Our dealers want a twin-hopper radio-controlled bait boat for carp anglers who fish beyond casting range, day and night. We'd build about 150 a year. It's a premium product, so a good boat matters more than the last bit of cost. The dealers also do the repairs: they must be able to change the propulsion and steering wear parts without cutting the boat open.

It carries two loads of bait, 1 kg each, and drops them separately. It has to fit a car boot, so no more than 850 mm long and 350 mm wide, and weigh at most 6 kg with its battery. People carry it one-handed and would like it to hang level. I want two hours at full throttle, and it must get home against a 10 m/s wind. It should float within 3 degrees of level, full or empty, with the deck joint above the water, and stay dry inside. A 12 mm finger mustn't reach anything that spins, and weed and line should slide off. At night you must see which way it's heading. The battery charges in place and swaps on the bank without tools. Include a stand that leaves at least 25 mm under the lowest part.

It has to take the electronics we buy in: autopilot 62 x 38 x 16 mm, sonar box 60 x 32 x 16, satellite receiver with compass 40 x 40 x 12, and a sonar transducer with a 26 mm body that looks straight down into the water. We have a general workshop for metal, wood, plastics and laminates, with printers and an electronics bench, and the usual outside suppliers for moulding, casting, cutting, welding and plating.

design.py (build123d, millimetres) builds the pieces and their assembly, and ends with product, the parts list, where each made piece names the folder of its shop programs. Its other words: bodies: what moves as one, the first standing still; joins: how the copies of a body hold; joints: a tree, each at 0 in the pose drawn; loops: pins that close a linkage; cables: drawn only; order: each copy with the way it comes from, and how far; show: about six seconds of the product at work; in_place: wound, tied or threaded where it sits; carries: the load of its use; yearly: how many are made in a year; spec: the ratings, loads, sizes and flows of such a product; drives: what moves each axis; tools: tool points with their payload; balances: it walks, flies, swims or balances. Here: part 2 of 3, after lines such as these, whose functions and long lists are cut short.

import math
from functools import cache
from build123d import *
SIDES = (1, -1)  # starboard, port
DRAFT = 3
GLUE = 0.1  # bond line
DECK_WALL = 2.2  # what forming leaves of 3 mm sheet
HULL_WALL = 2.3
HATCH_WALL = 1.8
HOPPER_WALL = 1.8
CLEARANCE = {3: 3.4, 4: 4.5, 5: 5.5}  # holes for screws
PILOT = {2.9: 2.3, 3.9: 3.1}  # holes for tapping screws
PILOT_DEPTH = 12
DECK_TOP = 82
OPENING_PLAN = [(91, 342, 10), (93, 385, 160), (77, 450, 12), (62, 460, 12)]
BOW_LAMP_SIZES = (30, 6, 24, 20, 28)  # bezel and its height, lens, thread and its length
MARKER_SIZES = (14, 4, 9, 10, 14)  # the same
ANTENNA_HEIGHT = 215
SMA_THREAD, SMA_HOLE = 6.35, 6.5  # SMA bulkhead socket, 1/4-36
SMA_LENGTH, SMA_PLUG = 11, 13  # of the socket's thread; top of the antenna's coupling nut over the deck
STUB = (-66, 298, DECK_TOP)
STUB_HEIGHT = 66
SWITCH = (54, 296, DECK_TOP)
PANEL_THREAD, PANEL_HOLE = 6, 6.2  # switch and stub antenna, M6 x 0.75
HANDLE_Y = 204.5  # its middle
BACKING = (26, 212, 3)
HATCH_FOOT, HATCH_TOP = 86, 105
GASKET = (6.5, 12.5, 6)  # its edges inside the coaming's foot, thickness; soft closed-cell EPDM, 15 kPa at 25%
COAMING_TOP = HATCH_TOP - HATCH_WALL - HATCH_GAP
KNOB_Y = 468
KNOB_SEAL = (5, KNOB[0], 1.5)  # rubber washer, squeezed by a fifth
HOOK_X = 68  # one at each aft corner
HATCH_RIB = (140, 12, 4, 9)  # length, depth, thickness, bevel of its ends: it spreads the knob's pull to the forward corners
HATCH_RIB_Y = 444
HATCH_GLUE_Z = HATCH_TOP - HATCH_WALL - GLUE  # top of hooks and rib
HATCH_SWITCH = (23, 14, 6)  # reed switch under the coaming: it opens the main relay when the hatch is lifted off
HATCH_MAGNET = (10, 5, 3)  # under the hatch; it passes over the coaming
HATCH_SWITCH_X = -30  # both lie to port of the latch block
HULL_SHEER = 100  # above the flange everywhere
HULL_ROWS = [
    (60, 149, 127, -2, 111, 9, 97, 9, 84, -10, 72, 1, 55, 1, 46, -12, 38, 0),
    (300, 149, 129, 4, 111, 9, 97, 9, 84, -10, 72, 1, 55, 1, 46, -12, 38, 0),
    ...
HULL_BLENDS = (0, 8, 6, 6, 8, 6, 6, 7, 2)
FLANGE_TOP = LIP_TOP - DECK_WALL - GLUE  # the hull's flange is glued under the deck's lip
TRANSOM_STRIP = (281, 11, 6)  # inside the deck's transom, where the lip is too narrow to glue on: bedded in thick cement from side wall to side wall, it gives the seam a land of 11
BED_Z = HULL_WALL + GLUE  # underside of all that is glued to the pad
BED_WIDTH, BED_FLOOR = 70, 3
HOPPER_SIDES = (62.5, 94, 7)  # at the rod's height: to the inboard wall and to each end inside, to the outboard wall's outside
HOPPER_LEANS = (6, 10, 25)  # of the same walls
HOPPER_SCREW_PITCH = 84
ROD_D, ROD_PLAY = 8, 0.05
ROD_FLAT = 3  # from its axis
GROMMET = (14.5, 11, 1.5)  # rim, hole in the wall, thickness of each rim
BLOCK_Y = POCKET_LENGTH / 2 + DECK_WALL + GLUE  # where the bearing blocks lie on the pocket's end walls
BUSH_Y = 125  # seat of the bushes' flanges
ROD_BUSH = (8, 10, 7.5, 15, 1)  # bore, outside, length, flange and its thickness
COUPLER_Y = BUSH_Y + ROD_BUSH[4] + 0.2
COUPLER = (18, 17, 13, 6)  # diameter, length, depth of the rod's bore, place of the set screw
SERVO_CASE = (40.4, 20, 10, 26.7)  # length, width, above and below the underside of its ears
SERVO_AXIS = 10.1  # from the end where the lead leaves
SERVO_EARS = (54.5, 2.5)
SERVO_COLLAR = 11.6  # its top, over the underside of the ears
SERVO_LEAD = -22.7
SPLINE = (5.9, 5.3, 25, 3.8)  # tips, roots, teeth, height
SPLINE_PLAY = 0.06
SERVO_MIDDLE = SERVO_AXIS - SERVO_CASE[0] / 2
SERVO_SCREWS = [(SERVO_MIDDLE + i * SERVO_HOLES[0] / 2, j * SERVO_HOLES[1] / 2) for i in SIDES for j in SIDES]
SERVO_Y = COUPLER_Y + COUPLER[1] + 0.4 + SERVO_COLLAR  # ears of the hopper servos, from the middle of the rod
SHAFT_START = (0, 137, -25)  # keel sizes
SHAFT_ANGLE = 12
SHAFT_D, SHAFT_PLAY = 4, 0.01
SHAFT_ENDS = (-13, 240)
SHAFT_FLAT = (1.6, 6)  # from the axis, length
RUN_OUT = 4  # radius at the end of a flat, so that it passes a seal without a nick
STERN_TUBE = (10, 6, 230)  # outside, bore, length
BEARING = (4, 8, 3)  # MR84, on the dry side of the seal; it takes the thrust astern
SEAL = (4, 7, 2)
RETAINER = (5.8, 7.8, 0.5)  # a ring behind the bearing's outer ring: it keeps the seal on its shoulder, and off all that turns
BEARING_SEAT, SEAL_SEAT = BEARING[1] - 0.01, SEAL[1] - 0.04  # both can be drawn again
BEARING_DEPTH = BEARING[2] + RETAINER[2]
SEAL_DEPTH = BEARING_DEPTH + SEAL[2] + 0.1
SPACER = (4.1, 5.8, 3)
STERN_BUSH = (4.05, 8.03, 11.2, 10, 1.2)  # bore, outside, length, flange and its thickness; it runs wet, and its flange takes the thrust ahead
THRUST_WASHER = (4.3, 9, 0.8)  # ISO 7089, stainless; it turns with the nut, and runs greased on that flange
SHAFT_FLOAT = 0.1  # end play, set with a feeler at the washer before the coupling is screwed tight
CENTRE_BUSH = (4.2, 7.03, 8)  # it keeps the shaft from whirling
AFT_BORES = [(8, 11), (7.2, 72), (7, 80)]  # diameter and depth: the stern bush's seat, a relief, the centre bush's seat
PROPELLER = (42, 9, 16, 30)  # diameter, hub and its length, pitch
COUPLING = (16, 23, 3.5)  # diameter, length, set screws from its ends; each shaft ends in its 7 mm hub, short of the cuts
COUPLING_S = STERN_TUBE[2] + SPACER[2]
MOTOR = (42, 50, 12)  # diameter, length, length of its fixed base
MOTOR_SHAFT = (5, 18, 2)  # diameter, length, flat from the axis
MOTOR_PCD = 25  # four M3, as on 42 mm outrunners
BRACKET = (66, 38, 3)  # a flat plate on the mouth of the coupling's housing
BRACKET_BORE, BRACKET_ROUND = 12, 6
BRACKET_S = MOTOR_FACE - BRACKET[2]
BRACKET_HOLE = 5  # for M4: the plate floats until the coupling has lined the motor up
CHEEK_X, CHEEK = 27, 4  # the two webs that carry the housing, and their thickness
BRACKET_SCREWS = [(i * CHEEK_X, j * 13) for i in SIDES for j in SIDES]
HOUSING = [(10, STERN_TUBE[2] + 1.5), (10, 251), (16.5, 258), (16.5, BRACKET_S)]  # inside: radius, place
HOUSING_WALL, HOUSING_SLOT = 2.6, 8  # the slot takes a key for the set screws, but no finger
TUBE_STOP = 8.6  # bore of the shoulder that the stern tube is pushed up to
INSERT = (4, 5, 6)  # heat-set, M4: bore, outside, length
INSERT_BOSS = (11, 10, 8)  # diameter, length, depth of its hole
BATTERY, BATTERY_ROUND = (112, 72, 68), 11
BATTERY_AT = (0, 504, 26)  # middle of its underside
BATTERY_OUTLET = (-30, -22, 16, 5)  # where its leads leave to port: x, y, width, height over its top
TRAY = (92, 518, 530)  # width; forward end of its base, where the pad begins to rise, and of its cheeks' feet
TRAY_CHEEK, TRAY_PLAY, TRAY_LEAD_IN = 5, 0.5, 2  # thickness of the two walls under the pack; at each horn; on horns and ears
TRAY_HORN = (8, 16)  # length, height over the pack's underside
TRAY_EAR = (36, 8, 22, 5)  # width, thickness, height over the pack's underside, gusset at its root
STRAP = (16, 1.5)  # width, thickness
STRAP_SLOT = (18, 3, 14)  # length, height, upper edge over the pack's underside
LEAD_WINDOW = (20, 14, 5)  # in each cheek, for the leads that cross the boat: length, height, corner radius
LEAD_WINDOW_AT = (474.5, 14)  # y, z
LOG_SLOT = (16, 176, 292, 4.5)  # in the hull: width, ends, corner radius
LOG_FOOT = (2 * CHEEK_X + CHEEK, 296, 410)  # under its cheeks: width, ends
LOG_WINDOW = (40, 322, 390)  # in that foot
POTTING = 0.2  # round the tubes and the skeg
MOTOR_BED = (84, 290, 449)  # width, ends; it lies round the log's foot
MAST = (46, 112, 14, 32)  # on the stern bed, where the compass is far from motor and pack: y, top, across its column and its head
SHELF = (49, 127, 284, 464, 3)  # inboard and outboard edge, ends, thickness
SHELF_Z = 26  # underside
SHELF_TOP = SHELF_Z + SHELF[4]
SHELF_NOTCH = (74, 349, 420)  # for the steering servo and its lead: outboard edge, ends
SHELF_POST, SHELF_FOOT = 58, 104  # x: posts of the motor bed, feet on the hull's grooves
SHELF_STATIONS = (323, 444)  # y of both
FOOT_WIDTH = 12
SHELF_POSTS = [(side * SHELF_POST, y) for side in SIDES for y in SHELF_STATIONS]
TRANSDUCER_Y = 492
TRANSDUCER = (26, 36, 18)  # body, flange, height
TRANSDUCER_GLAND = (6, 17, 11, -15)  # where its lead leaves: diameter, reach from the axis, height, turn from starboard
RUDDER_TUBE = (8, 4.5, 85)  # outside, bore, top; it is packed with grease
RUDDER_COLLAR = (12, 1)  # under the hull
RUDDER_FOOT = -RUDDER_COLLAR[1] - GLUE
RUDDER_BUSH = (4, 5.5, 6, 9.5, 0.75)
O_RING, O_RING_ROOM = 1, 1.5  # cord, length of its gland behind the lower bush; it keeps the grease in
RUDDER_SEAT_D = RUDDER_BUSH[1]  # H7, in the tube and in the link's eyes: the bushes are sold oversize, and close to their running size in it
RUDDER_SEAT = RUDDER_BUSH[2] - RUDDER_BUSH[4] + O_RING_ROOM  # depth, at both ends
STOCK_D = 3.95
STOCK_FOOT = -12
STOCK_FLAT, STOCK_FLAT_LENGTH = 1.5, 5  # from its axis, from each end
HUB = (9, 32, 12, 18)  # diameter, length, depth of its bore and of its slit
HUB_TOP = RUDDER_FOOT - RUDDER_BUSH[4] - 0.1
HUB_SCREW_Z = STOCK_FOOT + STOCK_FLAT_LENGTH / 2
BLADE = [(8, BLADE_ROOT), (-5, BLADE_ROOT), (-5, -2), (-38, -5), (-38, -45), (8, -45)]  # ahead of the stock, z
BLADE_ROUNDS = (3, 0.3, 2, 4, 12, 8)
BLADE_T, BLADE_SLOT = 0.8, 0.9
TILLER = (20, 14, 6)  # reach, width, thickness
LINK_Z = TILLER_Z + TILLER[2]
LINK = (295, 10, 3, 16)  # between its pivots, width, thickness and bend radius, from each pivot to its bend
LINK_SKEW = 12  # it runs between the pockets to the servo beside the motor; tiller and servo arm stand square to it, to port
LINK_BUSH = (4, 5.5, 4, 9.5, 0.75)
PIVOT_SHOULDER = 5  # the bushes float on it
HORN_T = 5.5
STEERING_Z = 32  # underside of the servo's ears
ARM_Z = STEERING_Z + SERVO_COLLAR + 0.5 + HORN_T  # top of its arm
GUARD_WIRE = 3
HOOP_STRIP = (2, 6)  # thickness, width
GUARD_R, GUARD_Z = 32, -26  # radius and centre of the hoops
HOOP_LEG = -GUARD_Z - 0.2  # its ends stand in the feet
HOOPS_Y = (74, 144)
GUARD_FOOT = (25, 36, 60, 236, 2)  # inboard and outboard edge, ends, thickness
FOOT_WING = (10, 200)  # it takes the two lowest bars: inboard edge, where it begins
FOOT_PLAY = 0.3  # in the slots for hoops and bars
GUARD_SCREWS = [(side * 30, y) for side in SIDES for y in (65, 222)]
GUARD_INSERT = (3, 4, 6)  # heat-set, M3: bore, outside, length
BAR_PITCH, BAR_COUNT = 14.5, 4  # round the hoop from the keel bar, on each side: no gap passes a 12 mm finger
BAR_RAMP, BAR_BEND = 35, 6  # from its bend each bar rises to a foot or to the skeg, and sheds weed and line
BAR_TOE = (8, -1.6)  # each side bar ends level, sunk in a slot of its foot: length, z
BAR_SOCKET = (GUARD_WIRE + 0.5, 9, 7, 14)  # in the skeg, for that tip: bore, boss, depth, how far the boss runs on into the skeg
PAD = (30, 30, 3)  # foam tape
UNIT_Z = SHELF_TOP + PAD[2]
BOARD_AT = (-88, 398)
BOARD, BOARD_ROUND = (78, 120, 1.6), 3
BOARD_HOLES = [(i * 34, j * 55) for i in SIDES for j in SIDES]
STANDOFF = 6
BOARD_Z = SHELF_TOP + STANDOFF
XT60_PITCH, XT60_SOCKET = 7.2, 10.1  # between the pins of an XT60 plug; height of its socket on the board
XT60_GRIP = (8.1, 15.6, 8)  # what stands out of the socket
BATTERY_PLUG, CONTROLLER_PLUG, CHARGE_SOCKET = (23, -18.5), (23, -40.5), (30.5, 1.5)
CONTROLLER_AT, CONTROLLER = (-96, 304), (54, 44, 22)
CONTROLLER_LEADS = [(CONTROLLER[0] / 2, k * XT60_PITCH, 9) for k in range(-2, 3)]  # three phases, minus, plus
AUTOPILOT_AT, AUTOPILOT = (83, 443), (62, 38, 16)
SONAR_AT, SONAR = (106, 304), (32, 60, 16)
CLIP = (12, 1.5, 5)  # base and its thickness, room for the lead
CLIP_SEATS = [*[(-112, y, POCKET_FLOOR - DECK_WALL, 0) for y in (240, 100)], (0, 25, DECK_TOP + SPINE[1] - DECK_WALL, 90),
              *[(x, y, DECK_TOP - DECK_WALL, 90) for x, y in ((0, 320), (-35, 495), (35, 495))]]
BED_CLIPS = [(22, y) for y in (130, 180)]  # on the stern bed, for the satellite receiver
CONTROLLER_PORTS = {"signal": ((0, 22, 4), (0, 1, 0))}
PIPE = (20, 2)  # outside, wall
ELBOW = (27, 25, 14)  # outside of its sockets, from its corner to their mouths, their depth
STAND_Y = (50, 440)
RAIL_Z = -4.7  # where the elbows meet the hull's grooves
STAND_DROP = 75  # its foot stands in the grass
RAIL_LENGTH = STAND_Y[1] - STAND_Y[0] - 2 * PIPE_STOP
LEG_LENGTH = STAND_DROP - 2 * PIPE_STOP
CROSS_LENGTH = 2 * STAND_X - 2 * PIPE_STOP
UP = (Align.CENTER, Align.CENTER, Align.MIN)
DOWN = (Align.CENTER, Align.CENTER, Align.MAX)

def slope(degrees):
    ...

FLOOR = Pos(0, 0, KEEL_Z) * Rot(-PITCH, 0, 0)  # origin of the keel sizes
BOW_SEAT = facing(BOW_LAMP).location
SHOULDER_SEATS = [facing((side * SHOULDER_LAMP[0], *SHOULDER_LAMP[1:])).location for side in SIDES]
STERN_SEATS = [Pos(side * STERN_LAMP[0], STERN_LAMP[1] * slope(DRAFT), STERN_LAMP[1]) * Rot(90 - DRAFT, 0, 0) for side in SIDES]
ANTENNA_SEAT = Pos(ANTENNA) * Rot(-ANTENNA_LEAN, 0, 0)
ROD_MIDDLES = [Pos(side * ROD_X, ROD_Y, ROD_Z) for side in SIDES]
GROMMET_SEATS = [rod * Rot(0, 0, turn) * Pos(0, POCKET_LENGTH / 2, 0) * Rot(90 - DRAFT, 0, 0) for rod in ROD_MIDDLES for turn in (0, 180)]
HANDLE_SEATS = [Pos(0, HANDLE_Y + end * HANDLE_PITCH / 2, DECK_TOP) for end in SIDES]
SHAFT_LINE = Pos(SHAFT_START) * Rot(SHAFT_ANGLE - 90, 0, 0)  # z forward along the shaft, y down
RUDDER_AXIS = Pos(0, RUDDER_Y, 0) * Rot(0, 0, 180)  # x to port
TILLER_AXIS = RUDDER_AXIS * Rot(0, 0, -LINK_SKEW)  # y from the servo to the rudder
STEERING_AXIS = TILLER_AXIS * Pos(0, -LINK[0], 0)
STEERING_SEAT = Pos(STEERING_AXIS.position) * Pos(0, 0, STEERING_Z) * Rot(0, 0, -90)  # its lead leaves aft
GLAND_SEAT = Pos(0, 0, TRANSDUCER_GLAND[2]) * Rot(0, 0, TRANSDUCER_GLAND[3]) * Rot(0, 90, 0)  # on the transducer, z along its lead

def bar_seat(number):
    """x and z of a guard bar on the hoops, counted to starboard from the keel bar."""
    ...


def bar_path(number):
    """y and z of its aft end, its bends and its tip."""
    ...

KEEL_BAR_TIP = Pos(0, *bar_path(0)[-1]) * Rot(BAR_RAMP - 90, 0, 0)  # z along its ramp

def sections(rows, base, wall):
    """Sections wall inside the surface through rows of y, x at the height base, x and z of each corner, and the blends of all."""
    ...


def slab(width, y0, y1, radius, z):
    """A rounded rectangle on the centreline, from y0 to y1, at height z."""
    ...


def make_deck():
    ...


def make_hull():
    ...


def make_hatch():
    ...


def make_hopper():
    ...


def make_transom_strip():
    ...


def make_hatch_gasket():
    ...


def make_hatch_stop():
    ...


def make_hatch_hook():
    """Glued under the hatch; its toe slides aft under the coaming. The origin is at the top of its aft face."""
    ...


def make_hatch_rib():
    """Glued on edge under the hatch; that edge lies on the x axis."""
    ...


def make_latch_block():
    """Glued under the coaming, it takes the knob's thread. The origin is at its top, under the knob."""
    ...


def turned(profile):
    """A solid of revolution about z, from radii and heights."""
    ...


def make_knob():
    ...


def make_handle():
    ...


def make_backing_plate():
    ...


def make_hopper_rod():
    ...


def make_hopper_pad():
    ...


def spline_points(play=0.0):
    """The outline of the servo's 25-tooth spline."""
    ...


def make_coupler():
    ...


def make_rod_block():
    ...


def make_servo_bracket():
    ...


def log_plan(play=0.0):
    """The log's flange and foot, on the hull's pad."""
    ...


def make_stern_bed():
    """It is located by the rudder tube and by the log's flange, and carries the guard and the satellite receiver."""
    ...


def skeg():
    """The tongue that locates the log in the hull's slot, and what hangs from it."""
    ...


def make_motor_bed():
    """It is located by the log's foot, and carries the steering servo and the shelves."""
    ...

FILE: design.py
def make_shaft_log():
    """One piece holds the stern tube and the motor, so that neither is lined up by hand."""
    _, aft, fore = LOG_FOOT
    sleeve, bore = LOG_SLOT[0] / 2 - POTTING, STERN_TUBE[0] / 2 + POTTING
    mouth = (LOG_SLOT[1] - SHAFT_START[1]) / math.cos(math.radians(SHAFT_ANGLE))
    head, heel = [(SHAFT_LINE * Pos(0, drop, BRACKET_S - CHEEK / 2)).position for drop in (BRACKET_ROUND - BRACKET[1] / 2, BRACKET[1] / 2 + 2)]
    boss, boss_length, boss_hole = INSERT_BOSS
    socket, socket_boss, socket_depth, run_on = BAR_SOCKET
    with BuildPart() as log:
        with Locations(SHAFT_LINE):  # sleeve, and the coupling's housing
            add(turned([(0, mouth), (sleeve, mouth), (sleeve, STERN_TUBE[2] - 6), *[(r + HOUSING_WALL, s - 1) for r, s in HOUSING], (0, BRACKET_S - 1)]))
        with BuildSketch(SHAFT_LINE * Pos(0, -BRACKET[1] / 2 - 1, BRACKET_S)):  # flange for the motor's plate
            RectangleRounded(BRACKET[0] + 2, 2 * BRACKET[1], BRACKET_ROUND + 1, align=(Align.CENTER, Align.MIN))
        extrude(amount=-CHEEK)
        for side in SIDES:
            with BuildSketch(Plane.YZ.offset(side * CHEEK_X)):
                Polygon((aft + CHEEK, BED_Z), (fore - CHEEK, BED_Z), (heel.Y, heel.Z), (head.Y, head.Z), (aft + CHEEK, heel.Z), align=None)
            extrude(amount=CHEEK / 2, both=True)
        with Locations(SHAFT_LINE * Pos(0, 0, BRACKET_S)), Locations(*BRACKET_SCREWS):
            Cylinder(boss / 2, boss_length, align=DOWN)
            Hole(INSERT[1] / 2, boss_hole)
        split(bisect_by=Plane.XY.offset(BED_Z + BED_FLOOR + GLUE))
        extrude(log_plan(), BED_FLOOR + GLUE)  # its foot stands in the motor bed, and all that is wider bears on top of that
        extrude(slab(*LOG_WINDOW, 3, BED_Z), BED_FLOOR + GLUE, mode=Mode.SUBTRACT)
        add(skeg())
        with Locations(KEEL_BAR_TIP * Pos(0, 0, -socket_depth)):  # the guard's keel bar ends in the skeg, so that no line gets behind it
            Cylinder(socket_boss / 2, socket_depth + run_on, align=UP)
            with Locations(Rot(180, 0, 0)):
                CounterSinkHole(socket / 2, socket / 2 + 0.5, socket_depth + 0.5, 90)
        with Locations(SHAFT_LINE):  # lead-in, the tube's bore, its shoulder, the room for the coupling
            add(turned([(0, mouth - 2), (bore + 1.2, mouth - 2), (bore + 1.2, mouth + 1), (bore, mouth + 3), (bore, STERN_TUBE[2]),
                        (TUBE_STOP / 2, STERN_TUBE[2]), (TUBE_STOP / 2, HOUSING[0][1]), *HOUSING, (0, BRACKET_S)]), mode=Mode.SUBTRACT)
        with BuildSketch(SHAFT_LINE * Pos(0, 0, COUPLING_S + COUPLING[1] / 2) * Rot(90, 0, 0)):  # over the set screws; below, it drains the housing
            SlotOverall(COUPLING[1] + 1, HOUSING_SLOT, rotation=90)
        extrude(amount=BRACKET[1] / 2, both=True, mode=Mode.SUBTRACT)
    return log.part


def motor_screws():
    return [tuple(Vector(MOTOR_PCD / 2, 0).rotate(Axis.Z, 45 + 90 * k))[:2] for k in range(4)]


def make_motor_bracket():
    width, height, thickness = BRACKET
    with BuildPart() as bracket:
        with BuildSketch():
            RectangleRounded(width, height, BRACKET_ROUND)
            Circle(BRACKET_BORE / 2, mode=Mode.SUBTRACT)
            with Locations(*motor_screws()):
                Circle(CLEARANCE[3] / 2, mode=Mode.SUBTRACT)
            with Locations(*BRACKET_SCREWS):
                Circle(BRACKET_HOLE / 2, mode=Mode.SUBTRACT)
        extrude(amount=thickness)
    return bracket.part


def make_battery_tray():
    """It is located by the transducer's flange and the end of the motor bed. Horns hold the pack fore and aft, and two ears take the strap."""
    width, fore, toe = TRAY
    _, middle, seat = BATTERY_AT
    (horn, horn_height), (ear, ear_wall, ear_height, gusset), (slot, slot_height, slot_top) = TRAY_HORN, TRAY_EAR, STRAP_SLOT
    aft, floor, inner = MOTOR_BED[2] + GLUE, BED_Z + BED_FLOOR, BATTERY[0] / 2 + STRAP[1]
    back, front = middle - BATTERY[1] / 2 - TRAY_PLAY, middle + BATTERY[1] / 2 + TRAY_PLAY
    top, root, outer = seat + horn_height, width / 2 - TRAY_CHEEK, inner + ear_wall
    with BuildPart() as tray:
        with BuildSketch(Plane.YZ.offset(root)) as cheek:
            Polygon((aft + 3, BED_Z), (toe, BED_Z), (front + horn, BED_Z + front + horn - toe), (front + horn, top), (front, top), (front, seat),
                    (back, seat), (back, top), (back - horn, top), align=None)
            chamfer([cheek.vertices().sort_by_distance((y, top, 0))[0] for y in (back, front)], TRAY_LEAD_IN)
            with Locations(LEAD_WINDOW_AT):
                RectangleRounded(*LEAD_WINDOW, mode=Mode.SUBTRACT)
        extrude(amount=TRAY_CHEEK)
        with BuildSketch(Plane.XZ.offset(-middle)) as bracket:
            Polygon((root, floor), (width / 2, floor), (outer, floor + outer - width / 2), (outer, seat + ear_height), (inner, seat + ear_height),
                    (inner, seat), (root, seat), align=None)
            for z, size in ((seat + ear_height, TRAY_LEAD_IN), (seat, gusset)):
                chamfer(bracket.vertices().sort_by_distance((inner, z, 0))[0], size)
        extrude(amount=ear / 2, both=True)
        with Locations((inner, middle, seat + slot_top)):
            Box(2 * ear_wall, slot, slot_height, align=DOWN, mode=Mode.SUBTRACT)
        mirror(about=Plane.YZ)
        extrude(slab(width, aft, fore, 3, BED_Z), BED_FLOOR)
        with Locations((0, TRANSDUCER_Y, floor)):
            Hole(TRANSDUCER[1] / 2 + POTTING, BED_FLOOR)
    return tray.part


def make_shelf():
    """One plate serves both sides, turned over to port; the power board's holes stay empty to starboard."""
    inboard, outboard, aft, fore, thickness = SHELF
    edge, start, end = SHELF_NOTCH
    with BuildPart() as shelf:
        with BuildSketch():
            with Locations(((inboard + outboard) / 2, (aft + fore) / 2)):
                RectangleRounded(outboard - inboard, fore - aft, 4)
            with Locations((inboard, (start + end) / 2)):
                RectangleRounded(2 * (edge - inboard), end - start, 2, mode=Mode.SUBTRACT)
            with Locations(*[(x, y) for x in (SHELF_POST, SHELF_FOOT) for y in SHELF_STATIONS], *[(x - BOARD_AT[0], y + BOARD_AT[1]) for x, y in BOARD_HOLES]):
                Circle(CLEARANCE[3] / 2, mode=Mode.SUBTRACT)
        extrude(amount=thickness)
    return shelf.part


def make_shelf_foot():
    """Screwed under its shelf, and then bedded on the crest of the hull's groove."""
    rows = [(*row, *HULL_BLENDS) for row in HULL_ROWS[1:3]]
    bilge = Face(sections(rows, HULL_SHEER, HULL_WALL + POTTING)[0]).moved(Pos(0, -rows[0][0], 0))
    with BuildPart() as foot:
        with BuildSketch():
            with Locations((SHELF_FOOT, 0)):
                RectangleRounded(FOOT_WIDTH, FOOT_WIDTH, 2)
        extrude(amount=SHELF_Z)
        extrude(bilge, FOOT_WIDTH, both=True, mode=Mode.INTERSECT)
        with Locations((SHELF_FOOT, 0, SHELF_Z)):
            Hole(PILOT[2.9] / 2, PILOT_DEPTH)
    return foot.part


def make_foam_pad():
    with BuildPart() as pad:
        with BuildSketch():
            RectangleRounded(*PAD[:2], 3)
        extrude(amount=PAD[2])
    return pad.part


def make_power_board():
    with BuildPart() as board:
        with BuildSketch():
            RectangleRounded(*BOARD[:2], BOARD_ROUND)
            with Locations(*BOARD_HOLES):
                Circle(1.6, mode=Mode.SUBTRACT)
        extrude(amount=BOARD[2])
    return board.part


# Shaft line

def make_stern_tube():
    outside, bore, length = STERN_TUBE
    with BuildPart() as tube:
        Cylinder(outside / 2, length, align=UP)
        Hole(bore / 2)
        with Locations((0, 0, length)):
            Hole(SEAL_SEAT / 2, SEAL_DEPTH)
            CounterSinkHole(BEARING_SEAT / 2, BEARING_SEAT / 2 + 0.3, BEARING_DEPTH, 90)
        with Locations(Rot(180, 0, 0)):
            (seat, seat_depth), *bores = AFT_BORES
            CounterSinkHole(seat / 2, seat / 2 + 0.3, seat_depth, 90)
            for d, depth in bores:
                Hole(d / 2, depth)
    return tube.part


def make_seal_retainer():
    bore, outside, thickness = RETAINER
    with BuildPart() as retainer:
        Cylinder(outside / 2, thickness, align=UP)
        Hole(bore / 2)
    return retainer.part


def make_propeller_shaft():
    aft, fore = SHAFT_ENDS
    with BuildPart() as shaft:
        with Locations((0, 0, aft)):
            Cylinder((SHAFT_D - SHAFT_PLAY) / 2, fore - aft, align=UP)  # M4 at its aft end
        chamfer(shaft.edges().filter_by(GeomType.CIRCLE), 0.5)
        with BuildSketch(Plane.XZ), Locations((SHAFT_FLAT[0], fore)):
            RectangleRounded(3 * RUN_OUT, 2 * (SHAFT_FLAT[1] + RUN_OUT), RUN_OUT, align=(Align.MIN, Align.CENTER))
        extrude(amount=SHAFT_D, both=True, mode=Mode.SUBTRACT)
    return shaft.part


def make_thrust_spacer():
    bore, outside, length = SPACER
    with BuildPart() as spacer:
        Cylinder(outside / 2, length, align=UP)
        Hole(bore / 2)
    return spacer.part


def make_centre_bush():
    bore, outside, length = CENTRE_BUSH
    with BuildPart() as bush:
        Cylinder(outside / 2, length, align=UP)
        chamfer(bush.edges().sort_by(Axis.Z)[-1], 0.4)
        Hole(bore / 2)
    return bush.part


def make_stern_bush():
    """Its flange bears on z = 0."""
    bore, outside, length, flange, t = STERN_BUSH
    with BuildPart() as bush:
        Cylinder(outside / 2, length - t, align=UP)
        chamfer(bush.edges().sort_by(Axis.Z)[-1], 0.4)
        Cylinder(flange / 2, t, align=DOWN)
        Hole(bore / 2)
    return bush.part


# Steering

def make_rudder_tube():
    outside, bore, top = RUDDER_TUBE
    with BuildPart() as tube:
        with Locations((0, 0, RUDDER_FOOT)):
            Cylinder(outside / 2, top - RUDDER_FOOT, align=UP)
            Cylinder(RUDDER_COLLAR[0] / 2, RUDDER_COLLAR[1], align=UP)
        Hole(bore / 2)
        with Locations(Pos(0, 0, RUDDER_FOOT) * Rot(180, 0, 0), Pos(0, 0, top)):
            CounterSinkHole(RUDDER_SEAT_D / 2, RUDDER_SEAT_D / 2 + 0.3, RUDDER_SEAT, 90)
    return tube.part


def make_rudder_stock():
    with BuildPart() as stock:
        with Locations((0, 0, STOCK_FOOT)):
            Cylinder(STOCK_D / 2, LINK_Z - STOCK_FOOT, align=UP)
        chamfer(stock.edges().filter_by(GeomType.CIRCLE), 0.4)
        with BuildSketch(Plane.XZ), Locations(*[(-STOCK_FLAT, z) for z in (STOCK_FOOT, LINK_Z)]):
            RectangleRounded(3 * RUN_OUT, 2 * (STOCK_FLAT_LENGTH + RUN_OUT), RUN_OUT, align=(Align.MAX, Align.CENTER))
        extrude(amount=STOCK_D, both=True, mode=Mode.SUBTRACT)
    return stock.part


def make_rudder_hub():
    """It carries the blade, and comes off the stock by one set screw. Its top is at z = 0."""
    d, length, bore, slit = HUB
    with BuildPart() as hub:
        Cylinder(d / 2, length, align=DOWN)
        chamfer(hub.edges().sort_by(Axis.Z)[-1], 0.5)
        CounterSinkHole(RUDDER_BUSH[0] / 2, RUDDER_BUSH[0] / 2 + 0.3, bore, 90)
        with Locations((0, 0, -length)):
            Box(BLADE_SLOT, d, slit, align=UP, mode=Mode.SUBTRACT)
        with Locations(Pos(0, 0, HUB_SCREW_Z - HUB_TOP) * Rot(0, -90, 0)):
            Cylinder(1.5, d, align=UP, mode=Mode.SUBTRACT)  # M3 set screw
    return hub.part


def make_rudder_blade():
    with BuildPart() as blade:
        with BuildSketch() as outline:
            Polygon(*BLADE, align=None)
            for corner, radius in zip(BLADE, BLADE_ROUNDS):
                fillet(outline.vertices().sort_by_distance((*corner, 0))[0], radius)
        extrude(amount=BLADE_T)
    return blade.part


def make_tiller():
    reach, width, thickness = TILLER
    with BuildPart() as tiller:
        with BuildSketch():
            with Locations((reach / 2, 0)):
                SlotCenterToCenter(reach, width)
        extrude(amount=thickness)
        Hole(RUDDER_BUSH[0] / 2)
        with Locations((reach, 0, 0)):
            Hole(1.5)  # M3
        with Locations(Pos(0, 0, thickness / 2) * Rot(0, 0, LINK_SKEW) * Rot(0, -90, 0)):
            Cylinder(1.5, width, align=UP, mode=Mode.SUBTRACT)  # M3 set screw
    return tiller.part


def make_steering_link():
    """A strip along y from the servo's arm, cranked up to the tiller."""
    length, width, t, eye = LINK
    rise = LINK_Z - ARM_Z
    with BuildPart() as link:
        with BuildLine(Plane.YZ) as path:
            FilletPolyline((-width, t / 2), (eye, t / 2), (length - eye, rise + t / 2), (length + width, rise + t / 2), radius=1.5 * t)
        with BuildSketch(Plane.XZ.offset(width)):
            Rectangle(2 * width, t, align=(Align.CENTER, Align.MIN))
        sweep(path=path.line)
        with BuildSketch():
            with Locations((0, length / 2)):
                SlotCenterToCenter(length, width, rotation=90)
            with Locations((0, 0), (0, length)):
                Circle(RUDDER_SEAT_D / 2, mode=Mode.SUBTRACT)
        extrude(amount=rise + 2 * t, both=True, mode=Mode.INTERSECT)
    return link.part


# Propeller guard, TIG-welded

def make_guard_foot():
    """One plate serves both sides, turned over to port. Hoops and bars stand in its slots, and are welded all round."""
    inboard, outboard, aft, fore, thickness = GUARD_FOOT
    wing, wing_start = FOOT_WING
    with BuildPart() as foot:
        with BuildSketch() as outline:
            Polygon((inboard, aft), (outboard, aft), (outboard, fore), (wing, fore), (wing, wing_start + inboard - wing), (inboard, wing_start), align=None)
            fillet(outline.vertices(), 4)
            with Locations(*[(x, y) for x, y in GUARD_SCREWS if x > 0]):
                Circle(CLEARANCE[3] / 2, mode=Mode.SUBTRACT)
            with Locations(*[(GUARD_R, y) for y in HOOPS_Y]):
                Rectangle(HOOP_STRIP[0] + FOOT_PLAY, HOOP_STRIP[1] + FOOT_PLAY, mode=Mode.SUBTRACT)
            with Locations(*[(bar_seat(n)[0], bar_path(n)[-1][0] + FOOT_PLAY) for n in range(1, BAR_COUNT + 1)]):
                Rectangle(GUARD_WIRE + FOOT_PLAY, BAR_TOE[0] + GUARD_WIRE + 1, align=(Align.CENTER, Align.MAX), mode=Mode.SUBTRACT)
        extrude(amount=thickness)
    return foot.part


def make_guard_hoop():
    with BuildPart() as hoop:
        with BuildLine(Plane.XZ) as path:
            Line((GUARD_R, HOOP_LEG), (GUARD_R, 0))
            ThreePointArc((GUARD_R, 0), (0, -GUARD_R), (-GUARD_R, 0))
            Line((-GUARD_R, 0), (-GUARD_R, HOOP_LEG))
        with BuildSketch(Plane((GUARD_R, 0, HOOP_LEG))):
            Rectangle(*HOOP_STRIP)
        sweep(path=path.line)
    return hoop.part


def guard_bar(number):
    corners = bar_path(number)
    with BuildPart() as bar:
        with BuildLine(Plane.YZ) as path:
            FilletPolyline(*corners, radius=BAR_BEND)
        with BuildSketch(Plane((0, *corners[0]), z_dir=(0, 1, 0))):
            Circle(GUARD_WIRE / 2)
        sweep(path=path.line)
    return bar.part


def make_guard_keel_bar():
    return guard_bar(0)


def make_guard_side_bar():
    return guard_bar(1)


def make_guard_bilge_bar():
    return guard_bar(2)


def make_guard_middle_bar():
    return guard_bar(3)


def make_guard_top_bar():
    return guard_bar(4)


# Stand

def pipe(length):
    with BuildPart() as tube:
        Cylinder(PIPE[0] / 2, length)
        Hole(PIPE[0] / 2 - PIPE[1])
    return tube.part


def make_stand_rail():
    return pipe(RAIL_LENGTH)


def make_stand_leg():
    return pipe(LEG_LENGTH)


def make_stand_cross_pipe():
    return pipe(CROSS_LENGTH)


# Bought parts, to their catalogue sizes

def socket_screw(d, length, head, height, key, dome=False):
    """ISO 4762, or with a dome ISO 7380."""
    with BuildPart() as screw:
        Cylinder(head / 2, height, align=UP)
        fillet(screw.edges().sort_by(Axis.Z)[-1], 0.75 * height if dome else 0.1 * d)
        Cylinder(d / 2, length, align=DOWN)
        chamfer(screw.edges().sort_by(Axis.Z)[0], 0.12 * d)
        with BuildSketch(Plane.XY.offset(height)):
            RegularPolygon(key / 2, 6, major_radius=False)
        extrude(amount=-0.6 * height, mode=Mode.SUBTRACT)
    return screw.part


def tapping_screw(d, length, head, height):
    with BuildPart() as screw:
        add(turned([(0, -length), (0.1 * d, -length), (d / 2, 0.8 * d - length), (d / 2, 0), (head / 2, 0), (head / 2, 0.58 * height), (head / 3, height), (0, height)]))
        with Locations((0, 0, height)):
            for turn in (0, 90):
                Box(d, d / 4, height / 2, rotation=(0, 0, turn), align=DOWN, mode=Mode.SUBTRACT)
    return screw.part


def set_screw(d, length):
    with BuildPart() as screw:
        Cylinder(d / 2, length, align=DOWN)
        chamfer(screw.edges().sort_by(Axis.Z)[0], 0.12 * d)
        with BuildSketch():
            RegularPolygon(d / 4, 6, major_radius=False)
        extrude(amount=-0.6 * d, mode=Mode.SUBTRACT)
    return screw.part


def hexagon(flats, z, height):
    """A chamfered hexagon from z upward."""
    with BuildPart(mode=Mode.PRIVATE) as body:
        with BuildSketch(Plane.XY.offset(z)):
            RegularPolygon(flats / 2, 6, major_radius=False)
        extrude(amount=height)
        edge = min(0.06 * flats, 0.3 * height)
        add(turned([(0, z), (flats / 2, z), (0.6 * flats, z + edge), (0.6 * flats, z + height - edge), (flats / 2, z + height), (0, z + height)]), mode=Mode.INTERSECT)
    return body.part


def nut(d, flats, height, collar=0.0):
    """With a collar, a nylon-insert nut."""
    with BuildPart() as body:
        add(hexagon(flats, 0, height - collar))
        Cylinder(0.47 * flats, height, align=UP)
        Hole(d / 2)
    return body.part


def ring(bore, outside, height, align=UP):
    """A washer, or hanging from z = 0 a heat-set insert."""
    with BuildPart() as body:
        Cylinder(outside / 2, height, align=align)
        Hole(bore / 2)
    return body.part


def flanged_bush(bore, outside, length, flange, t):
    with BuildPart() as bush:
        add(turned([(bore / 2, t), (flange / 2, t), (flange / 2, 0), (outside / 2, 0), (outside / 2, t - length + 0.5), (outside / 2 - 0.2, t - length), (bore / 2, t - length)]))
    return bush.part


def make_shoulder_screw():
    top = PIVOT_SHOULDER + 3
    with BuildPart() as screw:
        add(turned([(0, -7), (1.2, -7), (1.5, -6.7), (1.5, -1.5), (1.1, -1.5), (1.1, 0), (2, 0), (2, PIVOT_SHOULDER), (3.5, PIVOT_SHOULDER), (3.5, top - 0.3), (3.2, top), (0, top)]))
        with BuildSketch(Plane.XY.offset(top)):
            RegularPolygon(1, 6, major_radius=False)
        extrude(amount=-1.5, mode=Mode.SUBTRACT)
    return screw.part


def make_standoff():
    with BuildPart() as standoff:
        Cylinder(0.59 * 5.5, STANDOFF, align=UP)
        chamfer(standoff.edges().filter_by(GeomType.CIRCLE), 0.44)
        with BuildSketch():
            RegularPolygon(5.5 / 2, 6, major_radius=False, rotation=30)
        extrude(amount=STANDOFF, mode=Mode.INTERSECT)
        with Locations((0, 0, STANDOFF)):
            Hole(1.5, 4.5)
        Cylinder(1.175, 0.75, align=DOWN)  # undercut
        with Locations((0, 0, -0.75)):
            Cylinder(1.5, 5.25, align=DOWN)
        chamfer(standoff.edges().group_by(Axis.Z)[0], 0.3)
    return standoff.part


def make_grommet():
    """Its groove begins at z = 0, on the outer face of the wall."""
    rim, groove, t = GROMMET
    bore = ROD_D - 0.6  # drawn tight on the rod
    with BuildPart() as grommet:
        add(turned([(bore / 2, t), (rim / 2, t), (rim / 2, 0), (groove / 2, 0), (groove / 2, -DECK_WALL), (rim / 2, -DECK_WALL), (rim / 2, -DECK_WALL - t), (bore / 2, -DECK_WALL - t)]))
        edges = grommet.edges().filter_by(GeomType.CIRCLE).group_by(Axis.Z)
        fillet(edges[0] + edges[-1], 0.8 * t)
    return grommet.part


def make_o_ring():
    with BuildPart() as o_ring:
        Torus((RUDDER_BUSH[0] + O_RING) / 2, O_RING / 2)
    return o_ring.part


def make_bearing_outer_ring():
    _, outside, width = BEARING
    with BuildPart() as outer:
        add(ring(5.3, outside, width))
        with Locations(Rot(180, 0, 0), Pos(0, 0, width)):
            Hole(3.4, 0.25)  # shields
    return outer.part


def make_shaft_seal():
    bore, outside, width = SEAL
    with BuildPart() as seal:
        add(turned([(outside / 2, 0), (outside / 2, width), (bore / 2 + 0.2, width), (bore / 2 - 0.15, 0.5), (bore / 2 + 0.3, 0.3), (bore / 2 + 0.6, 1.3), (outside / 2 - 0.6, 1.3), (outside / 2 - 0.6, 0)]))
    return seal.part


def make_propeller():
    """Three blades, left-handed, so that running ahead tightens its thread; the hub's forward face is at z = 0."""
    d, hub, length, pitch = PROPELLER
    with BuildPart(mode=Mode.PRIVATE) as blade:
        for share, chord, t in ((0.17, 9, 2), (0.4, 15, 1.8), (0.65, 19, 1.4), (0.85, 15, 1), (0.99, 5, 0.7)):
            r = share * d / 2
            with BuildSketch(Plane((r, 0, -length / 2), x_dir=(0, -2 * math.pi * r, pitch), z_dir=(1, 0, 0))):
                with BuildLine():
                    for face in SIDES:
                        ThreePointArc((-face * chord / 2, 0), (0, face * t / 2), (face * chord / 2, 0))
                make_face()
        loft()
    with BuildPart() as propeller:
        add(turned([(0, 0), (hub / 2 - 0.5, 0), (hub / 2, -0.5), (hub / 2, -length), (1, -length - 6), (0, -length - 6)]))
        with PolarLocations(0, 3):
            add(blade.part)
        Hole(SHAFT_D / 2, length - 1.5)  # M4
    return propeller.part


def make_coupling():
    d, length, screw = COUPLING
    with BuildPart() as coupling:
        Cylinder(d / 2, length, align=UP)
        chamfer(coupling.edges().filter_by(GeomType.CIRCLE), 0.4)
        Hole(SHAFT_D / 2)
        with Locations((0, 0, length)):
            Hole(MOTOR_SHAFT[0] / 2, length / 2)
        for k in range(5):  # the cuts that let it flex
            with Locations(Rot(0, 0, 180 * k) * Pos(0, d / 5, length / 2 + 2 * (k - 2))):
                Box(d, d, 0.6, mode=Mode.SUBTRACT)
        with Locations(*[Pos(0, 0, z) * Rot(0, 90, 0) for z in (screw, length - screw)]):
            Cylinder(1.5, d, align=UP, mode=Mode.SUBTRACT)  # M3
    return coupling.part


def make_motor_base():
    d, length, base = MOTOR
    with BuildPart() as body:
        Cylinder(d / 2, base, align=UP)
        chamfer(body.edges().sort_by(Axis.Z)[0], 2)
        Cylinder(7, length - 7, align=UP)  # bearing tube
        Hole(MOTOR_SHAFT[0] / 2 + 0.05)
        with Locations(*motor_screws()):
            Cylinder(1.5, 6, align=UP, mode=Mode.SUBTRACT)
        with PolarLocations(14, 4):
            Hole(3.5, base)  # vents
    return body.part


def make_motor_windings():
    _, length, base = MOTOR
    with BuildPart() as stator:
        with BuildSketch(Plane.XY.offset(base + 2)):
            Circle(17.5)
            with PolarLocations(15, 12):
                Rectangle(8, 1.6, mode=Mode.SUBTRACT)  # between the twelve coils
            Circle(7, mode=Mode.SUBTRACT)
        extrude(amount=length - base - 9)
    return stator.part


def make_motor_bell():
    d, length, base = MOTOR
    shaft, reach, flat = MOTOR_SHAFT
    with BuildPart() as bell:
        add(turned([(0, -reach), (shaft / 2 - 0.4, -reach), (shaft / 2, 0.4 - reach), (shaft / 2, length - 5), (18, length - 5), (18, base + 0.6),
                    (d / 2, base + 0.6), (d / 2, length - 3), (d / 2 - 3, length), (0, length)]))
        with Locations((0, 0, length)), PolarLocations(12, 6):
            Hole(4, 5)
        with Locations((flat + 1, 0, -reach)):
            Box(2, shaft, reach - 4, align=UP, mode=Mode.SUBTRACT)
    return bell.part


def make_servo_case():
    length, width, above, below = SERVO_CASE
    with BuildPart() as case:
        with BuildSketch(Plane.XY.offset(-below)):
            with Locations((SERVO_MIDDLE, 0)):
                RectangleRounded(length, width, 1)
        extrude(amount=above + below)
        with BuildSketch():
            with Locations((SERVO_MIDDLE, 0)):
                RectangleRounded(SERVO_EARS[0], width, 1.6)
            with Locations(*SERVO_SCREWS):
                Circle(2.2, mode=Mode.SUBTRACT)
        extrude(amount=SERVO_EARS[1])
        Cylinder(6.5, SERVO_COLLAR, align=UP)
        with Locations((-8, 0, 0)):
            Cylinder(5, SERVO_COLLAR, align=UP)
        with Locations((0, 0, SERVO_COLLAR)):
            Hole(SPLINE[0] / 2 + 0.2, 2)
        with Locations((SERVO_AXIS, 0, SERVO_LEAD)):
            Box(3, 4.5, 1.9, mode=Mode.SUBTRACT)  # where the lead leaves
    return case.part


def make_servo_output():
    with BuildPart() as output:
        with Locations((0, 0, SERVO_COLLAR - 2)):
            Cylinder(SPLINE[0] / 2, 2.2, align=UP)
        with BuildSketch(Plane.XY.offset(SERVO_COLLAR)):
            Polygon(*spline_points(), align=None)
        extrude(amount=SPLINE[3])
        with Locations((0, 0, SERVO_COLLAR + SPLINE[3])):
            Hole(1.5, SPLINE[3] + 1)
    return output.part


def make_servo_arm():
    """Its top is at z = 0."""
    with BuildPart() as arm:
        with BuildSketch():
            Circle(6)
            with Locations((TILLER[0] / 2, 0)):
                SlotCenterToCenter(TILLER[0], 8)
        extrude(amount=-HORN_T)
        with BuildSketch(Plane.XY.offset(-HORN_T)):
            Polygon(*spline_points(SPLINE_PLAY), align=None)
        extrude(amount=SPLINE[3] - 0.5, mode=Mode.SUBTRACT)
        Hole(1.6)
        with Locations((TILLER[0], 0, 0)):
            Hole(1.5)  # M3
    return arm.part


def lamp_body(bezel, height, lens, thread, length):
    """The bezel bears on z = 0; a reflector cone lies behind the lens."""
    with BuildPart() as body:
        add(turned([(0, -length), (thread / 2 - 0.5, -length), (thread / 2, 0.5 - length), (thread / 2, 0), (bezel / 2, 0), (bezel / 2, height),
                    (lens / 2, height), (lens / 2, height / 2), (lens / 2 - 1, height / 2), (lens / 8, -lens / 3), (0, -lens / 3)]))
        fillet(body.edges().group_by(Axis.Z)[-1].sort_by(SortBy.RADIUS)[-1], height / 3)
    return body.part


def lamp_lens(bezel, height, lens, thread, length):
    with BuildPart() as body:
        with BuildSketch(Plane.XZ):
            with BuildLine():
                Polyline((0, height + lens / 8), (0, height / 2), (lens / 2, height / 2), (lens / 2, height - 0.5))
                TangentArc((0, height + lens / 8), (lens / 2, height - 0.5), tangent=(1, 0))
            make_face()
        revolve(axis=Axis.Z)
    return body.part


def make_antenna_socket():
    """Its flange bears on z = 0, under the deck."""
    with BuildPart() as socket:
        add(hexagon(8, -2, 2))
        Cylinder(SMA_THREAD / 2, SMA_LENGTH, align=UP)
        Cylinder(2, 9, align=DOWN)  # crimp sleeve
    return socket.part


def make_antenna_plug():
    """The antenna's coupling nut, drawn from the deck."""
    with BuildPart() as plug:
        add(hexagon(8, SMA_PLUG - 8, 5))
        with Locations((0, 0, SMA_PLUG)):
            Cylinder(3.5, 4, align=DOWN)
        Cylinder(SMA_THREAD / 2, SMA_LENGTH - DECK_WALL, align=UP, mode=Mode.SUBTRACT)
    return plug.part


def make_antenna():
    """Ribbed collar, base, knuckle and an oval blade with a slanted tip, drawn from the deck."""
    collar, knuckle, pin, blade = [SMA_PLUG + z for z in (7, 22, 28, 40)]
    with BuildPart() as antenna:
        add(turned([(0, SMA_PLUG), (5.8, SMA_PLUG), (6.5, SMA_PLUG + 0.7), (6.5, collar), (5.7, collar), (5.7, collar + 0.8), (6.5, collar + 0.8),
                    (6.5, knuckle), (6, blade - 0.5), (5.5, blade - 0.5), (5.5, blade), (0, blade)]))
        with Locations((0, 0, SMA_PLUG)), PolarLocations(6.5, 16):
            Box(1, 0.9, collar - SMA_PLUG, align=UP, mode=Mode.SUBTRACT)
        with Locations((0, 6.5, knuckle)):
            Box(6, 5, 2 * (pin - knuckle), align=UP, mode=Mode.SUBTRACT)  # the knuckle's fork
        with Locations(*[Pos(0, 0, pin) * Rot(0, side * 90, 0) * Pos(0, 0, 6.5) for side in SIDES]):
            Hole(1.5, 1)  # over the ends of the hinge pin
        for z, across, along in ((blade, 6, 6), (blade + 22, 6, 8.5), (ANTENNA_HEIGHT, 5, 8.5)):
            with BuildSketch(Plane.XY.offset(z)):
                Ellipse(across, along)
        loft(ruled=True)
        split(bisect_by=Plane((0, 0, ANTENNA_HEIGHT - 9), z_dir=(0, 1, 1)), keep=Keep.BOTTOM)
    return antenna.part


def make_stub_antenna():
    with BuildPart() as stub:
        cap = STUB_HEIGHT - 14
        add(turned([(0, -10), (PANEL_THREAD / 2, -10), (PANEL_THREAD / 2, 0), (6.5, 0), (6.5, 2), (2.75, 3), (2.75, cap), (3.5, cap + 1), (3.5, STUB_HEIGHT), (0, STUB_HEIGHT)]))
        fillet(stub.edges().group_by(Axis.Z)[-1], 3)
    return stub.part


def make_switch():
    """Its case bears on z = 0, under the deck."""
    with BuildPart() as switch:
        Box(13.2, 7.9, 9.7, align=DOWN)
        Cylinder(PANEL_THREAD / 2, 9, align=UP)
        with Locations((0, 0, 9)):
            Cone(1, 1.5, 10.5, align=UP)  # lever
        with Locations((0, 0, -9.7), (-4.7, 0, -9.7)):
            Box(0.8, 2, 4.2, align=DOWN)  # terminals
    return switch.part

def make_hatch_switch():
    """Its case is glued on at z = 0; the lead leaves to port."""
    with BuildPart() as switch:
        Box(*HATCH_SWITCH, align=DOWN)
        chamfer(switch.edges().group_by(Axis.Z)[0], 0.5)
    return switch.part


def make_hatch_magnet():
    with BuildPart() as magnet:
        Box(*HATCH_MAGNET, align=DOWN)
    return magnet.part


def make_switch_boot():
    """Its moulded-in nut holds the switch, and presses its sealing flange on the deck."""
    with BuildPart() as boot:
        add(turned([(0, 0), (9.5, 0), (9.5, 2), (8, 2.5), (6, 2.5), (6, 7), (5.5, 9.5), (3.2, 13), (3.2, 23), (0, 23)]))
        fillet(boot.edges().group_by(Axis.Z)[-1], 2)
        add(hexagon(13, 2.5, 4))
        add(turned([(0, 0), (PANEL_THREAD / 2, 0), (PANEL_THREAD / 2, 7.5), (1.8, 9), (1.8, 18), (0, 18)]), mode=Mode.SUBTRACT)
    return boot.part


def make_battery():
    """Fifteen 21700 cells and their protection board in a shrink sleeve."""
    length, width, height = BATTERY
    with BuildPart() as pack:
        with BuildSketch(Plane.XZ):
            with Locations((0, height / 2)):
                RectangleRounded(length, height, BATTERY_ROUND)
                with GridLocations(22, height + 4, 4, 2):
                    Circle(3.5, mode=Mode.SUBTRACT)  # the sleeve sinks in between the cells
        extrude(amount=width / 2, both=True)
        chamfer([e for face in pack.faces().filter_by(Axis.Y) for e in face.edges()], 1)
        x, y, across, rise = BATTERY_OUTLET
        with BuildSketch(Plane.XY.offset(height)):
            with Locations((x, y)):
                RectangleRounded(12, across, 2)
        extrude(amount=rise)
    return pack.part


def make_battery_strap():
    """Over the pack, out through the tray's two ears and back onto itself; z = 0 is under the pack."""
    width, t = STRAP
    x, slot, ear, top = BATTERY[0] / 2, STRAP_SLOT[2], TRAY_EAR[2], BATTERY[2]
    outside, lap, end = x + t + TRAY_EAR[1], ear + width, top - BATTERY_ROUND - t
    with BuildPart() as strap:
        with BuildSketch(Plane.XZ) as run:
            Polygon((0, top), (x, top), (x, slot - t), (outside + t, slot - t), (outside + t, ear), (x + 2 * t, lap), (x + 2 * t, end),
                    (x + t, end), (x + t, top + t), (0, top + t), align=None)
            for grown in (0, t):
                fillet(run.vertices().sort_by_distance((x + grown, top + grown, 0))[0], BATTERY_ROUND + grown)
            Polygon((x + t, slot), (outside, slot), (outside, ear), (x + t, lap), align=None, mode=Mode.SUBTRACT)
            mirror(about=Plane.YZ)
        extrude(amount=width / 2, both=True)
    return strap.part


def unit_case(size, ports):
    """A potted module with a recess for each socket."""
    with BuildPart() as case:
        with BuildSketch():
            RectangleRounded(*size[:2], 2.5)
        extrude(amount=size[2])
        chamfer(case.edges().group_by(Axis.Z)[-1], 1)
        for place, way in ports.values():
            with Locations(Plane(place, x_dir=(1, 0, 0) if way[1] else (0, 1, 0), z_dir=way)):
                Box(8, 4, 3, align=DOWN, mode=Mode.SUBTRACT)
    return case.part


def make_speed_controller():
    length, width, height = CONTROLLER
    with BuildPart() as controller:
        add(unit_case(CONTROLLER, CONTROLLER_PORTS))
        with Locations((0, 0, height)), GridLocations(0, 4, 1, 9):
            Box(length, 2.4, 7, align=DOWN, mode=Mode.SUBTRACT)  # between the fins
        with Locations(*[Pos(place) * Rot(0, 90, 0) for place in CONTROLLER_LEADS]):
            Hole(2.3, 3)
    return controller.part


def make_cable_clip():
    """The lead runs along y, and snaps in from +x."""
    base, t, room = CLIP
    with BuildPart() as clip:
        with BuildSketch():
            RectangleRounded(base, base, 1.5)
        extrude(amount=t)
        with BuildSketch(Plane.XZ):
            with Locations((0, t + room / 2)):
                RectangleRounded(room + 2, room + 2, 2)
                RectangleRounded(room, room, 1, mode=Mode.SUBTRACT)
            with Locations((room / 2 + 0.5, t + 0.5)):
                Rectangle(3, 1, mode=Mode.SUBTRACT)
        extrude(amount=base / 4, both=True)
    return clip.part


def make_xt60_plug():
    """Its two bevelled corners key it."""
    with BuildPart() as plug:
        with BuildSketch() as outline:
            Rectangle(*XT60_GRIP[:2])
            chamfer(outline.vertices().group_by(Axis.Y)[0], 2.6)
            with GridLocations(0, XT60_PITCH, 1, 2):
                Circle(2, mode=Mode.SUBTRACT)
        extrude(amount=XT60_GRIP[2])
    return plug.part


def make_transducer():
    """Its face lies flush with the hull's pad, at z = 0."""
    d, flange, height = TRANSDUCER
    with BuildPart() as transducer:
        add(turned([(0, 0), (d / 2, 0), (d / 2, BED_Z), (flange / 2, BED_Z), (flange / 2, BED_Z + 3), (d / 2, BED_Z + 4), (d / 2, height - 1), (d / 2 - 1, height), (0, height)]))
        with Locations(GLAND_SEAT):
            Cylinder(TRANSDUCER_GLAND[0] / 2, TRANSDUCER_GLAND[1], align=UP)
    return transducer.part


def make_elbow():
    """Its sockets open toward +x and +y."""
    outside, reach, depth = ELBOW
    with BuildPart() as elbow:
        with BuildSketch(Plane.YZ.offset(outside / 2 - 1)):
            Circle(outside / 2 - 1.5)
            Circle(PIPE[0] / 2 - PIPE[1], mode=Mode.SUBTRACT)
        revolve(axis=Axis((outside / 2 - 1, outside / 2 - 1, 0), (0, 0, -1)), revolution_arc=90)
        mouths = [Pos(reach, 0, 0) * Rot(0, 90, 0), Pos(0, reach, 0) * Rot(-90, 0, 0)]
        with Locations(*mouths):
            Cylinder(outside / 2, depth + 1, align=DOWN)
        with Locations(*mouths):
            CounterSinkHole(PIPE[0] / 2 + 0.05, PIPE[0] / 2 + 0.8, depth, 90)
            Hole(PIPE[0] / 2 - PIPE[1] - 0.5, depth + 1)
    return elbow.part


# Where everything stands: the stand on the floor, the keel level on it, the deck 2 degrees bow up
KEEL = Pos(0, 0, ELBOW[0] / 2 + STAND_DROP - RAIL_Z)
BOAT = KEEL * FLOOR.inverse()
SHAFT = KEEL * SHAFT_LINE
FLATS = SHAFT * Rot(0, 0, -90)  # x toward the set screws
FLIP = Rot(180, 0, 0)
UNDER_DECK = Pos(0, 0, -DECK_WALL) * FLIP
BEARING_AT = SHAFT * Pos(0, 0, STERN_TUBE[2] - BEARING[2])
PROPELLER_S = -STERN_BUSH[4] - SHAFT_FLOAT - THRUST_WASHER[2]  # forward face of its nut
COUPLING_SCREWS = [FLATS * Pos(flat + 6, 0, COUPLING_S + s) * Rot(0, 90, 0) for flat, s in ((SHAFT_FLAT[0], COUPLING[2]), (MOTOR_SHAFT[2], COUPLING[1] - COUPLING[2]))]
BRACKET_SEATS = [SHAFT * Pos(x, y, BRACKET_S) for x, y in BRACKET_SCREWS]
PACK = KEEL * Pos(BATTERY_AT)
RUDDER = KEEL * RUDDER_AXIS
RUDDER_ENDS = [RUDDER * Pos(0, 0, RUDDER_FOOT) * FLIP, RUDDER * Pos(0, 0, RUDDER_TUBE[2])]
PIVOTS = [KEEL * axis * Pos(TILLER[0], 0, z) for axis, z in ((TILLER_AXIS, LINK_Z), (STEERING_AXIS, ARM_Z))]
LINK_EYES = [place * Pos(0, 0, LINK_BUSH[4] + 0.1) for place in PIVOTS]
BAR_PLACES = [[KEEL * Pos(side * bar_seat(n)[0], 0, 0) for side in SIDES] for n in range(1, BAR_COUNT + 1)]
AXLES = [BOAT * middle * Rot(-90, 0, 0) for middle in ROD_MIDDLES]  # z forward, y down
RODS = [axle * Rot(0, 0, side * (HOPPER_LEANS[2] - 90) - 90) for axle, side in zip(AXLES, SIDES)]  # x toward the hopper
HOPPERS = [BOAT * middle * Rot(0, 0, 90 - side * 90) for middle, side in zip(ROD_MIDDLES, SIDES)]
HOPPER_SCREWS = [rod * Pos(0, 0, end * HOPPER_SCREW_PITCH / 2) * Rot(0, 90, 0) for rod in RODS for end in SIDES]
BLOCK = Pos(0, 0, BLOCK_Y) * Rot(-DRAFT, 0, 0)
AFT = Rot(0, 180, 0)
SERVOS = [*[axle * Pos(0, 0, SERVO_Y) * FLIP * Rot(0, 0, -90) for axle in AXLES], KEEL * STEERING_SEAT]
MARKERS = [BOAT * seat for seat in SHOULDER_SEATS + STERN_SEATS]
LATCH_SEAT = BOAT * Pos(0, KNOB_Y, COAMING_TOP - DECK_WALL - GLUE)
HATCH_SWITCH_AT = LATCH_SEAT * Pos(HATCH_SWITCH_X, 0, 0)
UNITS = [*[KEEL * Pos(*place, UNIT_Z) for place in (CONTROLLER_AT, AUTOPILOT_AT, SONAR_AT)], KEEL * Pos(0, MAST[0], MAST[1] + PAD[2])]
SHELVES = [KEEL * Pos(0, 0, SHELF_Z), KEEL * Pos(0, 0, SHELF_TOP) * Rot(0, 180, 0)]
SHELF_FEET = [KEEL * Pos(0, y, 0) * Rot(0, 0, turn) for turn in (0, 180) for y in SHELF_STATIONS]
SHELF_SCREWS = [*[KEEL * Pos(x, y, SHELF_TOP) for x, y in SHELF_POSTS], *[place * Pos(SHELF_FOOT, 0, SHELF_TOP) for place in SHELF_FEET]]
CLIPS = [*[BOAT * Pos(x, y, z) * Rot(0, 0, turn) * FLIP for x, y, z, turn in CLIP_SEATS], *[KEEL * Pos(x, y, BED_Z + BED_FLOOR) for x, y in BED_CLIPS]]
STANDOFFS = [KEEL * Pos(BOARD_AT[0] + x, BOARD_AT[1] + y, SHELF_TOP) for x, y in BOARD_HOLES]
BOARD_TOP = KEEL * Pos(*BOARD_AT, BOARD_Z + BOARD[2])
PLUGS = [BOARD_TOP * Pos(*place, XT60_SOCKET) * Rot(0, 0, turn) for place, turn in ((BATTERY_PLUG, 0), (CONTROLLER_PLUG, 180))]  # y toward plus
CORNERS = [(side, y, inward) for side in SIDES for y, inward in zip(STAND_Y, SIDES)]

if __name__ == "__main__":
    hopper, rod, hopper_pad, coupler = make_hopper(), make_hopper_rod(), make_hopper_pad(), make_coupler()
    servo_bracket, rod_block, grommet, rod_bush = make_servo_bracket(), make_rod_block(), make_grommet(), flanged_bush(*ROD_BUSH)
    servo_case, servo_output, foam_pad, hook = make_servo_case(), make_servo_output(), make_foam_pad(), make_hatch_hook()
    rudder_bush, link_bush = flanged_bush(*RUDDER_BUSH), flanged_bush(*LINK_BUSH)
    shelf, shelf_foot, clip = make_shelf(), make_shelf_foot(), make_cable_clip()
    foot, hoop, guard_insert, guard_screw = make_guard_foot(), make_guard_hoop(), ring(*GUARD_INSERT, DOWN), socket_screw(3, 10, 5.7, 1.65, 2, dome=True)
    side_bar, bilge_bar, middle_bar, top_bar = make_guard_side_bar(), make_guard_bilge_bar(), make_guard_middle_bar(), make_guard_top_bar()
    rail, leg, cross_pipe, elbow = make_stand_rail(), make_stand_leg(), make_stand_cross_pipe(), make_elbow()
    marker, marker_lens, marker_nut, panel_nut = lamp_body(*MARKER_SIZES), lamp_lens(*MARKER_SIZES), nut(10, 12, 2.5), nut(PANEL_THREAD, 8, 2)
    motor_screw, board_screw, hopper_screw = socket_screw(3, 6, 5.5, 3, 2.5), socket_screw(3, 5, 5.5, 3, 2.5), socket_screw(3, 18, 5.7, 1.65, 2, dome=True)
    bracket_screw, handle_screw = socket_screw(4, 8, 7.6, 2.2, 2.5, dome=True), socket_screw(5, 16, 8.5, 5, 4)
    small_tapper, servo_screw = tapping_screw(2.9, 13, 5.5, 2.4), tapping_screw(3.9, 13, 7.4, 3.2)
    small_set_screw, coupler_screw, pivot, standoff = set_screw(3, 6), set_screw(4, 6), make_shoulder_screw(), make_standoff()
    small_nut, lock_nut, insert = nut(3, 5.5, 2.4), nut(3, 5.5, 4, collar=1.2), ring(*INSERT, DOWN)
    assembly = Compound(children=[
        BOAT * make_hull(),  # Hull-1
        BOAT * make_deck(),  # Deck-1
        BOAT * Pos(0, DECK_WALL + (FLANGE_TOP + TRANSOM_STRIP[2]) * slope(DRAFT) + TRANSOM_STRIP[1] / 2 + GLUE / 2, FLANGE_TOP + GLUE) * make_transom_strip(),  # Transom strip-1
        BOAT * make_hatch(),  # Hatch-1
        BOAT * Pos(0, 0, HATCH_TOP - HATCH_WALL - GASKET[2]) * make_hatch_gasket(),  # Hatch gasket-1
        *[BOAT * Pos(side * HOOK_X, OPENING_PLAN[0][1] + 0.5, HATCH_GLUE_Z) * hook for side in SIDES],  # Hatch hook
        BOAT * Pos(0, HATCH_RIB_Y + HATCH_RIB[2] / 2, HATCH_GLUE_Z) * Rot(90, 0, 0) * make_hatch_rib(),  # Hatch rib-1
        LATCH_SEAT * make_latch_block(),  # Latch block-1
        LATCH_SEAT * ring(5, 6, 8, DOWN),  # Latch insert-1
        BOAT * Pos(0, KNOB_Y, COAMING_TOP) * make_hatch_stop(),  # Hatch stop-1
        HATCH_SWITCH_AT * make_hatch_switch(),  # Hatch switch-1
        BOAT * Pos(HATCH_SWITCH_X, KNOB_Y - 2, HATCH_GLUE_Z) * make_hatch_magnet(),  # Hatch magnet-1
        BOAT * Pos(0, KNOB_Y, HATCH_TOP) * ring(*KNOB_SEAL),  # Knob washer-1
        BOAT * Pos(0, KNOB_Y, HATCH_TOP + 0.8 * KNOB_SEAL[2]) * make_knob(),  # Knob-1
        BOAT * Pos(0, HANDLE_Y, DECK_TOP) * make_handle(),  # Handle-1
        BOAT * Pos(0, HANDLE_Y, DECK_TOP) * UNDER_DECK * make_backing_plate(),  # Backing plate-1
        *[BOAT * seat * UNDER_DECK * Pos(0, 0, BACKING[2]) * handle_screw for seat in HANDLE_SEATS],  # Handle screw
        BOAT * BOW_SEAT * lamp_body(*BOW_LAMP_SIZES),  # Bow lamp-1
        BOAT * BOW_SEAT * lamp_lens(*BOW_LAMP_SIZES),  # Bow lamp lens-1
        BOAT * BOW_SEAT * UNDER_DECK * nut(20, 24, 5),  # Bow lamp nut-1
        *[place * marker for place in MARKERS[:2]],  # Shoulder lamp
        *[place * marker_lens for place in MARKERS[:2]],  # Shoulder lamp lens
        *[place * marker for place in MARKERS[2:]],  # Stern lamp
        *[place * marker_lens for place in MARKERS[2:]],  # Stern lamp lens
        *[place * UNDER_DECK * marker_nut for place in MARKERS],  # Lamp nut
        BOAT * ANTENNA_SEAT * Pos(0, 0, -DECK_WALL) * make_antenna_socket(),  # Antenna socket-1
        BOAT * ANTENNA_SEAT * nut(SMA_THREAD, 8, 2),  # Antenna socket nut-1
        BOAT * ANTENNA_SEAT * make_antenna_plug(),  # Antenna plug-1
        BOAT * ANTENNA_SEAT * make_antenna(),  # Antenna-1
        BOAT * Pos(STUB) * make_stub_antenna(),  # Stub antenna-1
        BOAT * Pos(STUB) * UNDER_DECK * panel_nut,  # Stub antenna nut-1
        BOAT * Pos(SWITCH) * Pos(0, 0, -DECK_WALL) * make_switch(),  # Main switch-1
        BOAT * Pos(SWITCH) * make_switch_boot(),  # Switch boot-1
        *[place * hopper for place in HOPPERS],  # Hopper
        *[place * rod for place in RODS],  # Hopper rod
        *[place * Pos(ROD_FLAT, 0, 0) * Rot(0, 90, 0) * hopper_pad for place in RODS],  # Hopper pad
        *[place * Pos(0, 0, HOPPER_SIDES[2] + HOPPER_WALL) * hopper_screw for place in HOPPER_SCREWS],  # Hopper screw
        *[place * Pos(0, 0, -ROD_FLAT) * FLIP * lock_nut for place in HOPPER_SCREWS],  # Hopper nut
        *[BOAT * seat * grommet for seat in GROMMET_SEATS],  # Grommet
        *[place * BLOCK * servo_bracket for place in AXLES],  # Servo bracket
        *[place * AFT * BLOCK * rod_block for place in AXLES],  # Rod block
        *[place * end * Pos(0, 0, BUSH_Y) * rod_bush for place in AXLES for end in (Pos(), AFT)],  # Rod bush
        *[place * Pos(0, 0, COUPLER_Y) * coupler for place in RODS],  # Coupler
        *[place * Pos(ROD_FLAT + 6, 0, COUPLER_Y + COUPLER[3]) * Rot(0, 90, 0) * coupler_screw for place in RODS],  # Coupler screw
        *[place * servo_case for place in SERVOS],  # Servo
        *[place * servo_output for place in (*[p * Pos(0, 0, SERVO_Y) * FLIP for p in RODS], KEEL * STEERING_AXIS * Pos(0, 0, STEERING_Z))],  # Servo output
        *[place * Pos(x, y, 0) * seat * servo_screw for place, seat in zip(SERVOS, (FLIP, FLIP, Pos(0, 0, SERVO_EARS[1]))) for x, y in SERVO_SCREWS],  # Servo screw
        KEEL * make_stern_bed(),  # Stern bed-1
        KEEL * make_shaft_log(),  # Shaft log-1
        KEEL * make_motor_bed(),  # Motor bed-1
        KEEL * make_battery_tray(),  # Battery tray-1
        PACK * make_battery(),  # Battery-1
        PACK * make_battery_strap(),  # Battery strap-1
        SHAFT * make_stern_tube(),  # Stern tube-1
        SHAFT * make_stern_bush(),  # Stern bush-1
        SHAFT * Pos(0, 0, AFT_BORES[-1][1] - CENTRE_BUSH[2]) * make_centre_bush(),  # Centre bush-1
